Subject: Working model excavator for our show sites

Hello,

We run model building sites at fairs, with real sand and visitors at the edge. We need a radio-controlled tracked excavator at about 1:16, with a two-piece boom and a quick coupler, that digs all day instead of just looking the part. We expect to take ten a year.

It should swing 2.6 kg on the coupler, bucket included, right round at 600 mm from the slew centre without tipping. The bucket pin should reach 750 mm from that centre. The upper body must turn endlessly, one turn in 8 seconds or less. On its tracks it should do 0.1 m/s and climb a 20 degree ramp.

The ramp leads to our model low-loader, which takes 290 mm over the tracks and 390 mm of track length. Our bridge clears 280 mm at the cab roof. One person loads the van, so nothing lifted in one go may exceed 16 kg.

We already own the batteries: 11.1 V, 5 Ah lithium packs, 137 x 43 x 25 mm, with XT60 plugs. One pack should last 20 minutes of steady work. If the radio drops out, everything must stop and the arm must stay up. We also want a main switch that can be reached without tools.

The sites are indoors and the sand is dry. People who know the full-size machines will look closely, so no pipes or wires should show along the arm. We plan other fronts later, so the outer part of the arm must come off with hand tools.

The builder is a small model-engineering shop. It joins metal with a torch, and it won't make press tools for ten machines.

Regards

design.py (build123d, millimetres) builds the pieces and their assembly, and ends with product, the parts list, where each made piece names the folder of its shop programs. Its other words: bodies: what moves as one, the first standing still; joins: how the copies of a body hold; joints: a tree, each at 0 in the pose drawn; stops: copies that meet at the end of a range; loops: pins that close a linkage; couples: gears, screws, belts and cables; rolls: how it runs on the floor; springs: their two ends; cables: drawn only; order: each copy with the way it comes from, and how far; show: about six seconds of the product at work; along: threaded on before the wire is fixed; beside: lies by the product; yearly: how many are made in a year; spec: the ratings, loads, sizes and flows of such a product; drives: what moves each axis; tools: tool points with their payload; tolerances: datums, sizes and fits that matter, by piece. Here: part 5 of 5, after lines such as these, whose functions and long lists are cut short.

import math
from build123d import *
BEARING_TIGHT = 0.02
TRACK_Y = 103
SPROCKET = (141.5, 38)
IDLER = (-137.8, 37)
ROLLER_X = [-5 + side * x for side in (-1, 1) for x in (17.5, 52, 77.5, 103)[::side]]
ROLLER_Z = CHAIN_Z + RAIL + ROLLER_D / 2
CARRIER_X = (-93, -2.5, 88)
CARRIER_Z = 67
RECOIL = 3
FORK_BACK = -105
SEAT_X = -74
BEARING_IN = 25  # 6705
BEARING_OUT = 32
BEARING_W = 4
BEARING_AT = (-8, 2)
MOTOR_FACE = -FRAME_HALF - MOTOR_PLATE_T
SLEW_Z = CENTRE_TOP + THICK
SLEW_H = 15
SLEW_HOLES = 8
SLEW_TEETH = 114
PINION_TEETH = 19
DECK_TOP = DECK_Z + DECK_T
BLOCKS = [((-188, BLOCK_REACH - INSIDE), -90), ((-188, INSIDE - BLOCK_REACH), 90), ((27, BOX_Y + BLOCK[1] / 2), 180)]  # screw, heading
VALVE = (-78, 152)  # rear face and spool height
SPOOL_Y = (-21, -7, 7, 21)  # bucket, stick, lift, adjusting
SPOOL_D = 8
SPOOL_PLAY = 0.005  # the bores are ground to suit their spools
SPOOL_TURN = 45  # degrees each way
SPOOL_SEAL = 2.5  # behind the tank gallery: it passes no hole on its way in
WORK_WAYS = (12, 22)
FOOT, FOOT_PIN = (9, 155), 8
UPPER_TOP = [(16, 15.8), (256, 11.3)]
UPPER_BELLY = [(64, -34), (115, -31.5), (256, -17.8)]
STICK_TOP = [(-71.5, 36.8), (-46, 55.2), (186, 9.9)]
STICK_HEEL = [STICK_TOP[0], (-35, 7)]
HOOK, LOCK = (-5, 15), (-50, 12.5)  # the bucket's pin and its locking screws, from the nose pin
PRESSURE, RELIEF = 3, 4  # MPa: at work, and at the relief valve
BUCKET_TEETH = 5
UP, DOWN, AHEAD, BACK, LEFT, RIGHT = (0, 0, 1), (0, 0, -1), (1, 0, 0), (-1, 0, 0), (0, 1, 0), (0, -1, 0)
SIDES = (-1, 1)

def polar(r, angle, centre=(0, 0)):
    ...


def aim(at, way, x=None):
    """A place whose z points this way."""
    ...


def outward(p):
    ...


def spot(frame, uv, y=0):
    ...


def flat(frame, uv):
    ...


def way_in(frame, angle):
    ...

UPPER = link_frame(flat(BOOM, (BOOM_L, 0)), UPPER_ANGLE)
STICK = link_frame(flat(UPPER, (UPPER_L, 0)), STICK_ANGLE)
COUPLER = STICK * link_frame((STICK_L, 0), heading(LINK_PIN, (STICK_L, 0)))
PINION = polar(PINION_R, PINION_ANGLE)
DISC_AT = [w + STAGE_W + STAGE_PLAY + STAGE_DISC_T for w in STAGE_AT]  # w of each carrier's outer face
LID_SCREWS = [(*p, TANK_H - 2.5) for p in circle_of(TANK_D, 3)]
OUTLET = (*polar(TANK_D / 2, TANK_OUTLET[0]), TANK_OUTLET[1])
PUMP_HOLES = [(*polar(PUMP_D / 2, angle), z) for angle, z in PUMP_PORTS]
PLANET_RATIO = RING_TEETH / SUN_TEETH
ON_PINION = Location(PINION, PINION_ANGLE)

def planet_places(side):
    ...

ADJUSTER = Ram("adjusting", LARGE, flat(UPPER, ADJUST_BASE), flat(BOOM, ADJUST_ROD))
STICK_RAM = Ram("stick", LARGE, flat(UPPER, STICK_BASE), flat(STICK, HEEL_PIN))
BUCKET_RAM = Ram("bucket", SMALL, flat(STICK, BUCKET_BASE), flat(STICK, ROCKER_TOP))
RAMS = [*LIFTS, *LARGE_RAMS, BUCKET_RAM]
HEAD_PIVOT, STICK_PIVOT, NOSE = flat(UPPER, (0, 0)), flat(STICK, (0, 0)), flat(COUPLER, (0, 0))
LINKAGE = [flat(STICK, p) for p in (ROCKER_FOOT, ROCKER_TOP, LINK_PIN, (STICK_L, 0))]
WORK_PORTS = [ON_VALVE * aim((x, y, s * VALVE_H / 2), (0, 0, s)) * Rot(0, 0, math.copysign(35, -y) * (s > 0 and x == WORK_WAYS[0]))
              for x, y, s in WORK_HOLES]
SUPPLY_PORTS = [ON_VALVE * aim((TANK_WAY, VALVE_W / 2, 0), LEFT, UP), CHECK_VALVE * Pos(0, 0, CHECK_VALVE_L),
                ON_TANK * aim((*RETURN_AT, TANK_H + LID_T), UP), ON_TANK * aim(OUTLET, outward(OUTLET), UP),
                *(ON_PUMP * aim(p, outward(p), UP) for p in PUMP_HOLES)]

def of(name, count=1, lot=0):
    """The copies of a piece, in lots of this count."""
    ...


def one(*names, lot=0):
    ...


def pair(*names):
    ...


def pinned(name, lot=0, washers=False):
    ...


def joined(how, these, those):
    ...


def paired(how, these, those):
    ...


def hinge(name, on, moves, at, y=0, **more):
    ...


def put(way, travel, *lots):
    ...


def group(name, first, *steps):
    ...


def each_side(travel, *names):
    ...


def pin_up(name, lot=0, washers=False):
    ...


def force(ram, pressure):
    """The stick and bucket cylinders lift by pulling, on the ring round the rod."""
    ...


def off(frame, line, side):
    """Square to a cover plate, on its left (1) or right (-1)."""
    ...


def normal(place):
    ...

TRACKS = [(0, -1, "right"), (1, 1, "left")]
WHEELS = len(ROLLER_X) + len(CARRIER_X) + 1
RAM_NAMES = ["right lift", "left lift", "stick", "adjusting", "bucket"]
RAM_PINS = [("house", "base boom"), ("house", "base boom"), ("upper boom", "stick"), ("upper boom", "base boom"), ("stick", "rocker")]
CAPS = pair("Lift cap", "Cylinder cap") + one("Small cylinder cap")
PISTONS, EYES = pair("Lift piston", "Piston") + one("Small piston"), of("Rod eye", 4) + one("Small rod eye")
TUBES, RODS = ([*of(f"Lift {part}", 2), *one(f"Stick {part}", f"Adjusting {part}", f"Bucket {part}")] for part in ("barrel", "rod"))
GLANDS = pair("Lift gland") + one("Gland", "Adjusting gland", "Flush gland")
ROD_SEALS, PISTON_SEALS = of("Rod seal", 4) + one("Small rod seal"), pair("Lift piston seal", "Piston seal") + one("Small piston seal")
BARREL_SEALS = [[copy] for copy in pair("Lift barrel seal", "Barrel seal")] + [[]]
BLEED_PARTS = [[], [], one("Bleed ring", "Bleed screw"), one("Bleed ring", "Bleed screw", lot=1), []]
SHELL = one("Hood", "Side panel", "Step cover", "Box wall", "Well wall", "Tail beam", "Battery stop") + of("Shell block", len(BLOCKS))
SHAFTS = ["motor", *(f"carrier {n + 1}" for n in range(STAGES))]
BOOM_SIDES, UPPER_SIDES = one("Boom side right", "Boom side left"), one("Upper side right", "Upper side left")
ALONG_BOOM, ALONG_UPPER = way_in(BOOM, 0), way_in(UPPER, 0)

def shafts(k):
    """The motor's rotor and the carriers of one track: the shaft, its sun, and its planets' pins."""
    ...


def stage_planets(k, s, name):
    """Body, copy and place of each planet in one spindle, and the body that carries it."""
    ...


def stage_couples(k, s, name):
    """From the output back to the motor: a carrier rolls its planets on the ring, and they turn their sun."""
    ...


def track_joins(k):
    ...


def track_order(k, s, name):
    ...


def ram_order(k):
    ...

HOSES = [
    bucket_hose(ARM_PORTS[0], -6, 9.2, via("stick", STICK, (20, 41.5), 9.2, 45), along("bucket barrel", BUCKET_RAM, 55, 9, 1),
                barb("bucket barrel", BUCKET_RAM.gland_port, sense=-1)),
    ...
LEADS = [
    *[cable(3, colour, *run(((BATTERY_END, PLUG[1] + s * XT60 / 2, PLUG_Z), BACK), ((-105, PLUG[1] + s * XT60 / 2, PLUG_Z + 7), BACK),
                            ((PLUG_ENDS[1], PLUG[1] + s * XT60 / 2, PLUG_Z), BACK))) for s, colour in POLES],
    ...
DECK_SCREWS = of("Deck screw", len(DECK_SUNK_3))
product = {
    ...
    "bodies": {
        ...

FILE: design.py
        **{f"{name} {body}": [carrier, sun, *pins] for k, _, name in TRACKS for body, (carrier, sun, pins) in zip(SHAFTS, shafts(k))},
        **{body: [copy] for side in TRACKS for body, copy, _, _ in stage_planets(*side)},
        **{f"{name} planet {n + 1}": [copy] for k, _, name in TRACKS for n, copy in enumerate(of("Planet gear", 3, k))},
        **{f"{name} fork": one("Idler fork", "Recoil stud", "Tensioner", lot=k) + of("Axle", WHEELS, k)[-1:] + of("Axle clip", WHEELS, k)[-1:]
           for k, _, name in TRACKS},
        **{f"{name} idler": one("Idler", lot=k) + of("Idler bush", 2, k) for k, _, name in TRACKS},
        **{f"{name} roller {n + 1}": [copy] for k, _, name in TRACKS for n, copy in enumerate(of("Track roller", len(ROLLER_X), k)
                + of("Carrier roller", len(CARRIER_X), k))},
        "house": [*one("Deck", "Slip ring rotor", "Rotor sleeve", "Slew bearing inner ring", "Slew hub", "Slew motor", "Apron", "Cab plinth", "Cab",
                       "Cab roof", "Valve block", "Check valve", "Servo mount", "Tank", "Tank lid", "Lid seal",
                       "Return filter", "Filler plug", "Pump", "Battery", "Battery pad", "Battery tray", "Control board", "Main switch", "Receiver",
                       "Pump controller", "Battery plug", "Fuse", "Ledge switch"),
                  *pair("Cheek", "Keeper pin", "Deck lug", "Apron screw", "Cab screw", "Valve screw", "Gallery plug", "Mount screw", "Valve tee",
                        "Tray screw", "Plug screw", "Ledge switch screw", "Foot pin", "Foot pin clip"),
                  *SHELL, *DECK_SCREWS, *of("Shell screw", len(BLOCKS)), *of("Slew hub screw", SLEW_HOLES), *of("Anchor spacer", 3),
                  *of("Valve servo", 4), *of("Servo screw", 8), *of("Bore cap", 4), *of("Valve elbow", 6), *of("Supply elbow", 6),
                  *of("Lid screw", 3), *of("Board screw", 4)],
        "pinion": one("Slew pinion", "Slew motor shaft", "Pinion screw"),
        **{f"spool {k + 1}": one("Spool", "Spool seal", "Spool screw", "Valve servo output", lot=k) for k in range(4)},
        "base boom": [*BOOM_SIDES, *one("Boom back", "Boom belly", "Foot bush", "Head back", "Head front", "Head bush", "Lift spacer"),
                      *of("Tongue screw", 8),
                      *pair("Lever", "Lever pad", "Lever dowel", "Tongue", "Head side", "Splice plate", "Rod spacer", "Rod pin", "Rod pin clip",
                            "Splice pin", "Splice pin clip")],
        "upper boom": [*UPPER_SIDES, *one("Upper top", "Upper belly"), *pair("Root plate", "Doubler", "Fork plate", "Stick cylinder lug",
                "Adjusting lug", "Cap spacer"),
                       *pinned("Head pin", 0, True), *pinned("Stick pin", 0, True), *pinned("Adjusting cylinder pin"), *pinned("Stick cylinder pin")],
        "stick": [*one("Stick top", "Stick belly", "Heel plate", "Stick bush"), *pair("Stick side", "Heel lug", "Bucket cylinder lug", "Pivot boss",
                "Nose plate", "Nose bush"), *pinned("Heel pin", 0, True), *pinned("Bucket cylinder pin")],
        "rocker": pair("Rocker") + pinned("Linkage pin", 0, True) + pinned("Linkage pin", 1, True),
        "link": one("Tipping link"),
        "coupler": one("Coupler") + pair("Coupler ear") + pinned("Linkage pin", 2, True) + pinned("Linkage pin", 3, True),
        **{f"{name} barrel": [CAPS[k], TUBES[k], GLANDS[k], ROD_SEALS[k], *one("Cap elbow", "Gland elbow", lot=k),
                              *BARREL_SEALS[k], *BLEED_PARTS[k]] for k, name in enumerate(RAM_NAMES)},
        **{f"{name} rod": [RODS[k], PISTONS[k], PISTON_SEALS[k], EYES[k]] for k, name in enumerate(RAM_NAMES)},
    },
    "joins": [
        # Brass frames, shell, coupler and bucket are soft-soldered with tin-silver, which leaves the brass hard and the zinc on.
        # The steel boxes of the arm, their bushes and the cylinder caps are silver-brazed by torch.
        # Each cap is brazed in a jig with its gland screwed home, which sets the gland's port against the pin.
        *joined("solder", pair("Centre web", "Track frame"), one("Centre floor", "Centre top")),
        *joined("solder", pair("Centre web"), pair("Track frame")), *joined("solder", one("Centre top"), one("Bearing seat")),
        *[join for k, _, _ in TRACKS for join in track_joins(k)],
        *joined("solder", one("Hood", "Step cover"), one("Side panel", "Box wall")), *joined("solder", one("Hood"), one("Well wall", "Tail beam")),
        *joined("solder", one("Side panel"), one("Tail beam")), *paired("solder", one("Side panel", "Hood", "Box wall"), of("Shell block", 3)),
        *joined("glue", one("Cab"), one("Cab roof")),
        *joined("glue", one("Deck"), one("Receiver", "Pump controller", "Fuse", "Battery pad")),  # by adhesive tape
        *joined("glue", one("Centre floor"), pair("Travel controller")), *joined("glue", one("Step cover"), one("Battery stop")),
        *joined("snap", one("Main switch"), one("Battery tray")),
        *joined("press", one("Rotor sleeve"), one("Slew hub", "Slip ring rotor")),
        *paired("press", pair("Cheek"), pair("Keeper pin")), *joined("press", one("Valve block"), of("Bore cap", 4)),
        *joined("solder", BOOM_SIDES, one("Boom back", "Boom belly", "Foot bush")), *joined("solder", pair("Lever", "Lever pad"), one("Foot bush")),
        *paired("solder", pair("Lever pad") * 3, BOOM_SIDES + pair("Lever", "Lever dowel")),
        *paired("solder", BOOM_SIDES, pair("Tongue")),
        *joined("solder", pair("Head side"), one("Head back", "Head front", "Head bush")), *paired("solder", pair("Head side"), pair("Splice plate")),
        *joined("solder", UPPER_SIDES, one("Upper top", "Upper belly")), *paired("solder", UPPER_SIDES * 2, pair("Root plate", "Fork plate")),
        *paired("solder", pair("Root plate"), pair("Doubler")),
        *joined("solder", one("Upper top"), pair("Stick cylinder lug")), *joined("solder", one("Upper belly"), pair("Adjusting lug")),
        *joined("solder", pair("Stick side"), one("Stick top", "Stick belly", "Heel plate", "Stick bush") + pair("Nose bush")),
        *paired("solder", pair("Stick side") * 2, pair("Pivot boss", "Nose plate")),
        *joined("solder", one("Heel plate"), pair("Heel lug")), *joined("solder", one("Stick top"), pair("Bucket cylinder lug")),
        *joined("solder", one("Coupler"), pair("Coupler ear")),
        *paired("solder", CAPS, TUBES),
        *paired("glue", GLANDS, TUBES),  # medium thread lock, which also seals the flush gland
        *paired("glue", RODS * 2, PISTONS + EYES),  # thread lock, which also seals the thread through each piston
        *joined("solder", one("Bucket shell"), pair("Bucket side", "Bucket ear") + one("Bucket back", "Bucket lip")),
        *joined("solder", one("Bucket lip"), of("Bucket tooth", BUCKET_TEETH)),
        *joined("solder", pair("Bucket side"), one("Bucket back", "Bucket lip")), *paired("solder", pair("Bucket side"), pair("Side cutter")),
        *joined("press", one("Hook pin"), pair("Bucket ear")),
    ],
    "joints": [
        *[hinge(f"{name} travel", "undercarriage", f"{name} sprocket", SPROCKET, s * TRACK_Y, axis=list(LEFT)) for _, s, name in TRACKS],
        *[hinge(f"{name} {body}", "undercarriage", f"{name} {body}", SPROCKET, s * (TRACK_Y + w), axis=list(LEFT))
          for _, s, name in TRACKS for body, w in zip(SHAFTS, [MOTOR_FACE, *DISC_AT])],
        *[hinge(body, carrier, body, flat(at, (0, 0)), at.position.Y, axis=list(LEFT))
          for side in TRACKS for body, _, at, carrier in stage_planets(*side)],
        *[hinge(f"{name} planet {n + 1}", "undercarriage", f"{name} planet {n + 1}", flat(at, (0, 0)), at.position.Y, axis=list(LEFT))
          for _, s, name in TRACKS for n, at in enumerate(planet_places(s))],
        *[{"name": f"{name} recoil", "type": "slide", "on": "undercarriage", "moves": f"{name} fork", "at": [IDLER[0], s * TRACK_Y, IDLER[1]],
           "axis": list(AHEAD), "range": [0, RECOIL]} for _, s, name in TRACKS],
        *[hinge(f"{name} idler", f"{name} fork", f"{name} idler", IDLER, s * TRACK_Y, axis=list(LEFT)) for _, s, name in TRACKS],
        *[hinge(f"{name} roller {n + 1}", "undercarriage", f"{name} roller {n + 1}", at, s * TRACK_Y, axis=list(LEFT)) for _, s, name in TRACKS
          for n, at in enumerate([(x, ROLLER_Z) for x in ROLLER_X] + [(x, CARRIER_Z) for x in CARRIER_X])],
        {"name": "slew", "type": "hinge", "on": "undercarriage", "moves": "house", "at": [0, 0, SLEW_Z + SLEW_H / 2], "axis": list(UP)},
        {"name": "pinion", "type": "hinge", "on": "house", "moves": "pinion", "at": [*PINION, DECK_TOP], "axis": list(UP)},
        *[{"name": f"valve {k + 1}", "type": "hinge", "on": "house", "moves": f"spool {k + 1}", "at": [VALVE[0], y, VALVE[1]], "axis": list(AHEAD),
           "range": [-SPOOL_TURN, SPOOL_TURN]} for k, y in enumerate(SPOOL_Y)],
        hinge("base boom", "house", "base boom", FOOT, range=[-61, 11]),  # each link's range is its cylinder's stroke
        hinge("upper boom", "base boom", "upper boom", HEAD_PIVOT, range=[-38, 24]),
        hinge("stick", "upper boom", "stick", STICK_PIVOT, range=[-88, 1]),
        hinge("coupler", "stick", "coupler", NOSE, range=[-163, 1]),
        hinge("rocker", "stick", "rocker", LINKAGE[0]),
        hinge("link", "rocker", "link", LINKAGE[1]),
        *[hinge(f"{name} barrel", on, f"{name} barrel", ram.ends[0], ram.y) for name, ram, (on, _) in zip(RAM_NAMES, RAMS, RAM_PINS)],
        *[{"name": f"{name} rod", "type": "slide", "on": f"{name} barrel", "moves": f"{name} rod", "at": list(ram.mouth.position),
           "axis": list(ram.way), "range": ram.range} for name, ram in zip(RAM_NAMES, RAMS)],
    ],
    "stops": [
        *[{"joint": f"{name} recoil", "at": 0, "between": one("Tensioner", "Spring seat", lot=k)} for k, _, name in TRACKS],
        *[{"joint": f"{name} recoil", "at": RECOIL, "between": of("Axle", WHEELS, k)[-1:] + of("Idler guide", 2, k)[:1]} for k, _, name in TRACKS],
        *[{"joint": f"{name} rod", "at": RAMS[k].range[0], "between": [EYES[k], GLANDS[k]]} for k, name in enumerate(RAM_NAMES)],
        *[{"joint": f"{name} rod", "at": RAMS[k].range[1], "between": [PISTONS[k], GLANDS[k]]} for k, name in enumerate(RAM_NAMES)],
    ],
    "loops": [
        {"between": ["link", "coupler"], "at": [LINKAGE[2][0], 0, LINKAGE[2][1]], "axis": list(RIGHT)},
        *[{"between": [f"{name} rod", moves], "at": list(ram.eye.position), "axis": list(RIGHT)} for name, ram, (_, moves) in zip(RAM_NAMES, RAMS,
                RAM_PINS)],
    ],

    "couples": [
        *[{"follows": f"{name} planet {n + 1}", "drive": f"{name} travel", "ratio": PLANET_RATIO, "between": [copy, f"Ring gear-{k + 1}"]}
          for k, _, name in TRACKS for n, copy in enumerate(of("Planet gear", 3, k))],
        *[{"follows": f"{name} {SHAFTS[-1]}", "drive": f"{name} planet 1", "ratio": -1,
           "between": one("Sun gear", lot=k) + of("Planet gear", 3, k)[:1]} for k, _, name in TRACKS],
        *[couple for side in TRACKS for couple in stage_couples(*side)],
        *[{"follows": f"{name} idler", "drive": f"{name} travel", "between": one("Idler", "Sprocket", lot=k), "belt": f"Track chain-{k + 1}"}
          for k, _, name in TRACKS],
        *[{"follows": f"{name} roller {n + 1}", "drive": f"{name} travel", "between": [copy, f"Sprocket-{k + 1}"], "belt": f"Track chain-{k + 1}"}
          for k, _, name in TRACKS for n, copy in enumerate(of("Track roller", len(ROLLER_X), k))],
        {"follows": "pinion", "drive": "slew", "ratio": SLEW_TEETH / PINION_TEETH, "between": one("Slew pinion", "Slew ring")},
    ],
    "springs": [{"copy": f"Recoil spring-{k + 1}", "from": [f"{name} fork", [FORK_BACK, s * TRACK_Y, IDLER[1]]],
                 "to": ["undercarriage", [SEAT_X, s * TRACK_Y, IDLER[1]]]} for k, s, name in TRACKS],
    "rolls": {"along": list(AHEAD), "wheels": [[f"{name} travel", f"Sprocket-{k + 1}"] for k, _, name in TRACKS]},
    "drives": [
        *[{"joint": f"{name} travel", "by": one("Travel motor", "Travel motor rotor", lot=k), "rated": 2.3, "peak": 2.9, "speed": 252}
          for k, _, name in TRACKS],
        {"joint": "slew", "by": one("Slew motor", "Slew motor shaft"), "rated": 3, "peak": 6, "speed": 60},
        # The pump drives each cylinder through its spool, and one spool feeds both lift cylinders; each is listed by itself
        *[{"joint": f"{name} rod", "by": [TUBES[k], PISTONS[k]], "rated": force(RAMS[k], PRESSURE), "peak": force(RAMS[k], RELIEF), "speed": speed}
          for k, (name, speed) in enumerate(zip(RAM_NAMES, (14, 14, 35, 27, 35)))],
        *[{"joint": f"valve {k + 1}", "by": one("Valve servo", "Valve servo output", lot=k), "rated": 0.1, "peak": 0.3, "speed": 500}
          for k in range(4)],
    ],
    # Bucket and counterweight stand off the machine. For digging, the bucket is hooked into the coupler and locked by two screws,
    # and the counterweight is screwed to the tail of the deck. Without it the machine only travels with its coupler empty, and the pump stays off.
    "beside": [*one("Bucket shell", "Bucket back", "Bucket lip", "Hook pin", "Counterweight"), *pair("Bucket side", "Side cutter", "Bucket ear",
            "Locking screw", "Counterweight screw"), *of("Bucket tooth", BUCKET_TEETH)],
    # The bucket, 0.7 kg, level with 1.9 kg of sand. With the counterweight it is swung up to 700 mm from the slew axis,
    # which is 70 % of the tipping load over the side; at full reach, 880 mm, it takes 1.1 kg of sand.
    "tools": [{"on": "Coupler-1", "at": list(spot(COUPLER, HOOK)), "payload_kg": 2.6}],
    #   pump controller, 5.5 A and 7 A at the relief valve, by two leads on an XT30 and the throttle lead; three leads on to the pump's motor
    #   ledge switch, in the signal core of the throttle lead, by a two-core lead to the pump controller
    #   slew motor, 0.7 A and 2 A at peak, from the board's DRV8871 bridge, by two leads
    #   travel motors, 1.85 A and 2.5 A at peak each: a resettable fuse each, a lead of plus, minus and signal through the slip ring to its
    #   controller, and a three-core lead on to the motor
    # 5 V, 5 A: from the board's converter to its controller, the receiver and the four valve servos (0.9 A at peak), each by a flat lead.
    # Without a radio signal the controller stops all motors and centres the valves. When the supply is cut, it centres them from
    # two storage capacitors. There are no encoders or brakes.
    # Oil, in polyamide hose 3 x 1.5 (bursts at 25 MPa): tank, pump, check valve, valve block, two hoses to each cylinder, and back
    # through the filter. The pump runs only while a spool is off its middle; past shut spools the arm sinks slowly.
    "cables": HOSES + LEADS,
    "order": [
        {"put": one("Centre floor")}, put(UP, 40, pair("Centre web")), *each_side(20, "Track frame"), put(UP, 30, one("Centre top")),
        put(UP, 10, one("Bearing seat")),
        put(AHEAD, 10, pair("Frame end")), put(DOWN, 15, of("Roller rail", 4)), put(BACK, 15, of("Idler guide", 4)), *each_side(10, "Step pad"),
        put(UP, 25, of("Step", 4), of("Carrier post", 6)), *[put((0, -s, 0), 10, one("Drive bracket", lot=k)) for k, s, _ in TRACKS],
        *[put((0, -s, 0), 60, one("Travel controller", lot=k)) for k, s, _ in TRACKS],
        *[step for side in TRACKS for step in track_order(*side)], put(AHEAD, 15, pair("Grommet")),

        *[step for k in range(len(RAMS)) for step in ram_order(k)],
        group("base boom", BOOM_SIDES[:1], put(LEFT, 10, one("Boom back", "Boom belly")), put(LEFT, 10, one("Tongue")),
              put(LEFT, 10, one("Foot bush")), put(LEFT, 60, one("Lever pad")), put(LEFT, 60, pair("Lever")),
              put(LEFT, 15, one("Lever pad", "Tongue", lot=1)), put(LEFT, 10, BOOM_SIDES[1:]), *each_side(15, "Lever dowel"),
              *[put((0, s, 0), 10, of("Tongue screw", 4, k)) for k, s, _ in TRACKS],
              put(BACK, 40, ["@right lift cylinder"]), put(BACK, 40, ["@left lift cylinder"]), put(DOWN, 20, one("Lift spacer")), *pin_up("Rod pin")),
        group("valve", one("Valve block"), put(RIGHT, 10, pair("Gallery plug")), put(AHEAD, 10, of("Bore cap", 4)),
              *[step for k in range(4) for step in (group(f"spool {k + 1}", one("Spool", lot=k), put(AHEAD, 28, one("Spool seal", lot=k))),
                                                    put(BACK, 30, [f"@spool {k + 1}"]))],
              put(BACK, 15, one("Servo mount")), put(BACK, 25, pair("Mount screw")), *[put(BACK, 20, one("Valve servo", "Valve servo output", lot=k))
                      for k in range(4)], put(BACK, 25, of("Servo screw", 8)), put(DOWN, 12, of("Spool screw", 4)),
              put(UP, 10, of("Valve elbow", 6)), put(DOWN, 10, pair("Valve tee")), put(LEFT, 10, one("Check valve")),
              put(LEFT, 10, pair("Supply elbow"))),
        group("lid", one("Tank lid"), put(DOWN, 10, one("Lid seal")), put(DOWN, 10, one("Return filter")),
              put(UP, 35, one("Filler plug"), one("Supply elbow", lot=2))),
        group("tank", one("Tank"), put(UP, 45, ["@lid"]), *[put(outward(p), 12, [screw]) for p, screw in zip(LID_SCREWS, of("Lid screw", 3))],
              put(outward(OUTLET), 10, one("Supply elbow", lot=3))),
        group("pump", one("Pump"), *[put(outward(p), 10, [elbow]) for p, elbow in zip(PUMP_HOLES, of("Supply elbow", 2, 2))]),
        group("tray", one("Battery tray"), put(BACK, 30, one("Main switch")), put(UP, 10, one("Control board")), put(UP, 12, of("Board screw", 4))),
        group("shell", one("Hood"), put(DOWN, 10, one("Step cover")), put(RIGHT, 10, one("Side panel")), put(LEFT, 10, one("Box wall")),
              put(DOWN, 10, one("Well wall", "Tail beam"), of("Shell block", len(BLOCKS))), put(DOWN, 20, one("Battery stop"))),
        *[group(f"{name} cheek", one("Cheek", lot=k), put((0, s, 0), 20, one("Keeper pin", lot=k))) for k, s, name in TRACKS],
        group("deck", one("Deck"), put(UP, 20, ["@right cheek"]), put(UP, 20, ["@left cheek"]),
              put(UP, 20, pair("Deck lug"), one("Slew motor", "Slew motor shaft")),
              put(UP, 80, ["@pump"]), put(UP, 80, ["@tank"]), put(DOWN, 12, DECK_SCREWS),
              put(DOWN, 20, one("Slew pinion")), put(normal(ON_PINION * aim((0, 0, 0), AHEAD)), 10, one("Pinion screw")),
              put(DOWN, 10, one("Slew hub")), put(DOWN, 25, one("Slew ring")),
              put(DOWN, 25, one("Slew bearing outer ring", "Slew bearing inner ring")), put(UP, 30, of("Slew hub screw", SLEW_HOLES))),
        put(UP, 40, ["@deck"]), put(DOWN, 60, of("Slew ring screw", SLEW_HOLES)),
        # The slip ring comes last from below, with its two plugs first through the hub, while the deck is still open
        group("slip ring", one("Slip ring stator", "Slip ring rotor"), put(UP, 10, one("Rotor sleeve"))), put(DOWN, 60, ["@slip ring"]),
        put(DOWN, 40, of("Slip ring washer", 3)), put(DOWN, 40, of("Slip ring screw", 3)),
        put(UP, 20, one("Apron")), put(UP, 10, pair("Apron screw")), put(UP, 30, one("Pump controller")), put(UP, 80, ["@base boom"]),
        put(BACK, 30, of("Anchor spacer", 3)), *pin_up("Foot pin"), *pin_up("Foot pin", 1),
        put(UP, 40, ["@valve"]), put(UP, 30, pair("Valve screw")), put(UP, 30, one("Battery pad", "Receiver", "Battery plug", "Fuse", "Ledge switch")),
        put(UP, 12, pair("Plug screw", "Ledge switch screw")), put(UP, 40, ["@tray"]), put(UP, 12, pair("Tray screw")), put(AHEAD, 145, one("Battery")),
        put(UP, 20, one("Cab plinth")), put(UP, 20, one("Cab")), put(UP, 130, pair("Cab screw")), put(UP, 10, one("Cab roof")),
        put(UP, 150, ["@shell"]), put(UP, 80, of("Shell screw", len(BLOCKS))),

        group("head", one("Head side"), put(LEFT, 10, one("Head back", "Head front", "Head bush")), put(LEFT, 10, one("Head side", lot=1)),
              *each_side(10, "Splice plate")),
        put(ALONG_BOOM, 40, ["@head"]), *pin_up("Splice pin"), *pin_up("Splice pin", 1),
        group("upper boom", UPPER_SIDES[:1], put(LEFT, 10, one("Upper top", "Upper belly")), put(LEFT, 10, UPPER_SIDES[1:]),
              *each_side(10, "Root plate", "Doubler", "Fork plate"),
              put(off(UPPER, UPPER_TOP, 1), 10, pair("Stick cylinder lug")), put(off(UPPER, UPPER_BELLY[1:], -1), 10, pair("Adjusting lug"))),
        put(ALONG_UPPER, 50, ["@upper boom"]), *pin_up("Head pin", 0, True),
        group("stick", one("Stick side"), put(LEFT, 10, one("Stick top", "Stick belly")), put(LEFT, 10, one("Heel plate")),
              put(LEFT, 10, one("Stick side", lot=1)), *each_side(10, "Pivot boss", "Nose plate"),
              put(LEFT, 40, one("Stick bush"), pair("Nose bush")), put(off(STICK, STICK_HEEL, -1), 10, pair("Heel lug")),
              put(off(STICK, STICK_TOP[1:], 1), 10, pair("Bucket cylinder lug"))),
        put(STICK_RAM.up, 40, ["@stick cylinder"]), *pin_up("Stick cylinder pin"), put(ALONG_UPPER, 80, ["@stick"]), *pin_up("Stick pin", 0, True),
        *pin_up("Heel pin", 0, True),
        put(ADJUSTER.up, 40, ["@adjusting cylinder"]), put(ADJUSTER.up, 30, pair("Rod spacer", "Cap spacer")), *pin_up("Adjusting cylinder pin"),
        *pin_up("Rod pin", 1),
        put(BUCKET_RAM.up, 40, ["@bucket cylinder"]), *pin_up("Bucket cylinder pin"), put(UP, 20, one("Tipping link")),
        group("coupler", one("Coupler"), *each_side(10, "Coupler ear")), put(way_in(COUPLER, 90), 30, ["@coupler"]), *each_side(10, "Rocker"),
        *[step for k in range(len(LINKAGE)) for step in pin_up("Linkage pin", k, True)],
        group("bucket", one("Bucket shell"), put(LEFT, 130, one("Bucket back", "Bucket lip")),
              *[put((0, -s, 0), 10, one(name, lot=k)) for name in ("Bucket side", "Side cutter") for k, s, _ in TRACKS],
              put(AHEAD, 25, of("Bucket tooth", BUCKET_TEETH)), put(UP, 20, pair("Bucket ear")),
              put(LEFT, 45, one("Hook pin")), *[put((0, -s, 0), 12, one("Locking screw", lot=k)) for k, s, _ in TRACKS]),
        put(UP, 20, ["@bucket"]), group("counterweight", one("Counterweight"), put(DOWN, 15, pair("Counterweight screw"))),
        put(UP, 20, ["@counterweight"]),
    ],
    "show": [
        {"move": {"roll": 120}, "seconds": 1},
        {"move": {"right lift rod": -24, "adjusting rod": -11, "stick rod": 38, "bucket rod": 8}, "seconds": 1.3},
        {"move": {"stick rod": 100, "bucket rod": 76}, "seconds": 1.2},
        {"move": {"right lift rod": -6, "adjusting rod": -22, "slew": 80}, "seconds": 1.4},
        {"move": {"stick rod": 42, "bucket rod": 5}, "seconds": 1},
        {"move": {"roll": 0, "slew": 0, "right lift rod": 0, "adjusting rod": 0, "stick rod": 0, "bucket rod": 0}, "seconds": 1.4},
    ],
    "tolerances": {
        "Valve block": {"features": [{"at": [SPOOL_SEAL, y, 0], "d": SPOOL_D, "size": "H6", "ra": 0.2} for y in SPOOL_Y]},
        "Spool": {"features": [{"at": [*polar((SPOOL_D - SPOOL_PLAY) / 2, SPOOL_TURN), WORK_WAYS[0]], "size": "h5", "ra": 0.2}]},
        "Spindle": {"features": [{"at": [BEARING_IN / 2, 0, 0], "size": "h6"}]},
        "Sprocket": {"features": [{"at": [(BEARING_OUT - BEARING_TIGHT) / 2, 0, w + BEARING_W / 2], "size": "JS6"} for w in BEARING_AT]},
    },
    "spec": {
        "grams": 13000,
        "volts": 11.1,
        # Behind a shut spool, the other cylinders can press the oil far above the relief valve's setting
        "loads": [{"in": copy, "bar": bar} for copy, bar in zip(TUBES + one("Valve block"), (60, 60, 110, 110, 160, 160))],
        "flows": [{"of": "oil", "bar": 10 * RELIEF, "in": list((SUPPLY_PORTS[1] * Pos(0, 0, -1)).position),
                   "out": list((port * Pos(0, 0, -1)).position),
                   "open": {f"valve {k // 2 + 1}": SIDES[k % 2] * SPOOL_TURN}, "shut": {f"valve {k // 2 + 1}": 0}, "bore": 0.8}
                  for k, port in enumerate(WORK_PORTS)],
    },
}
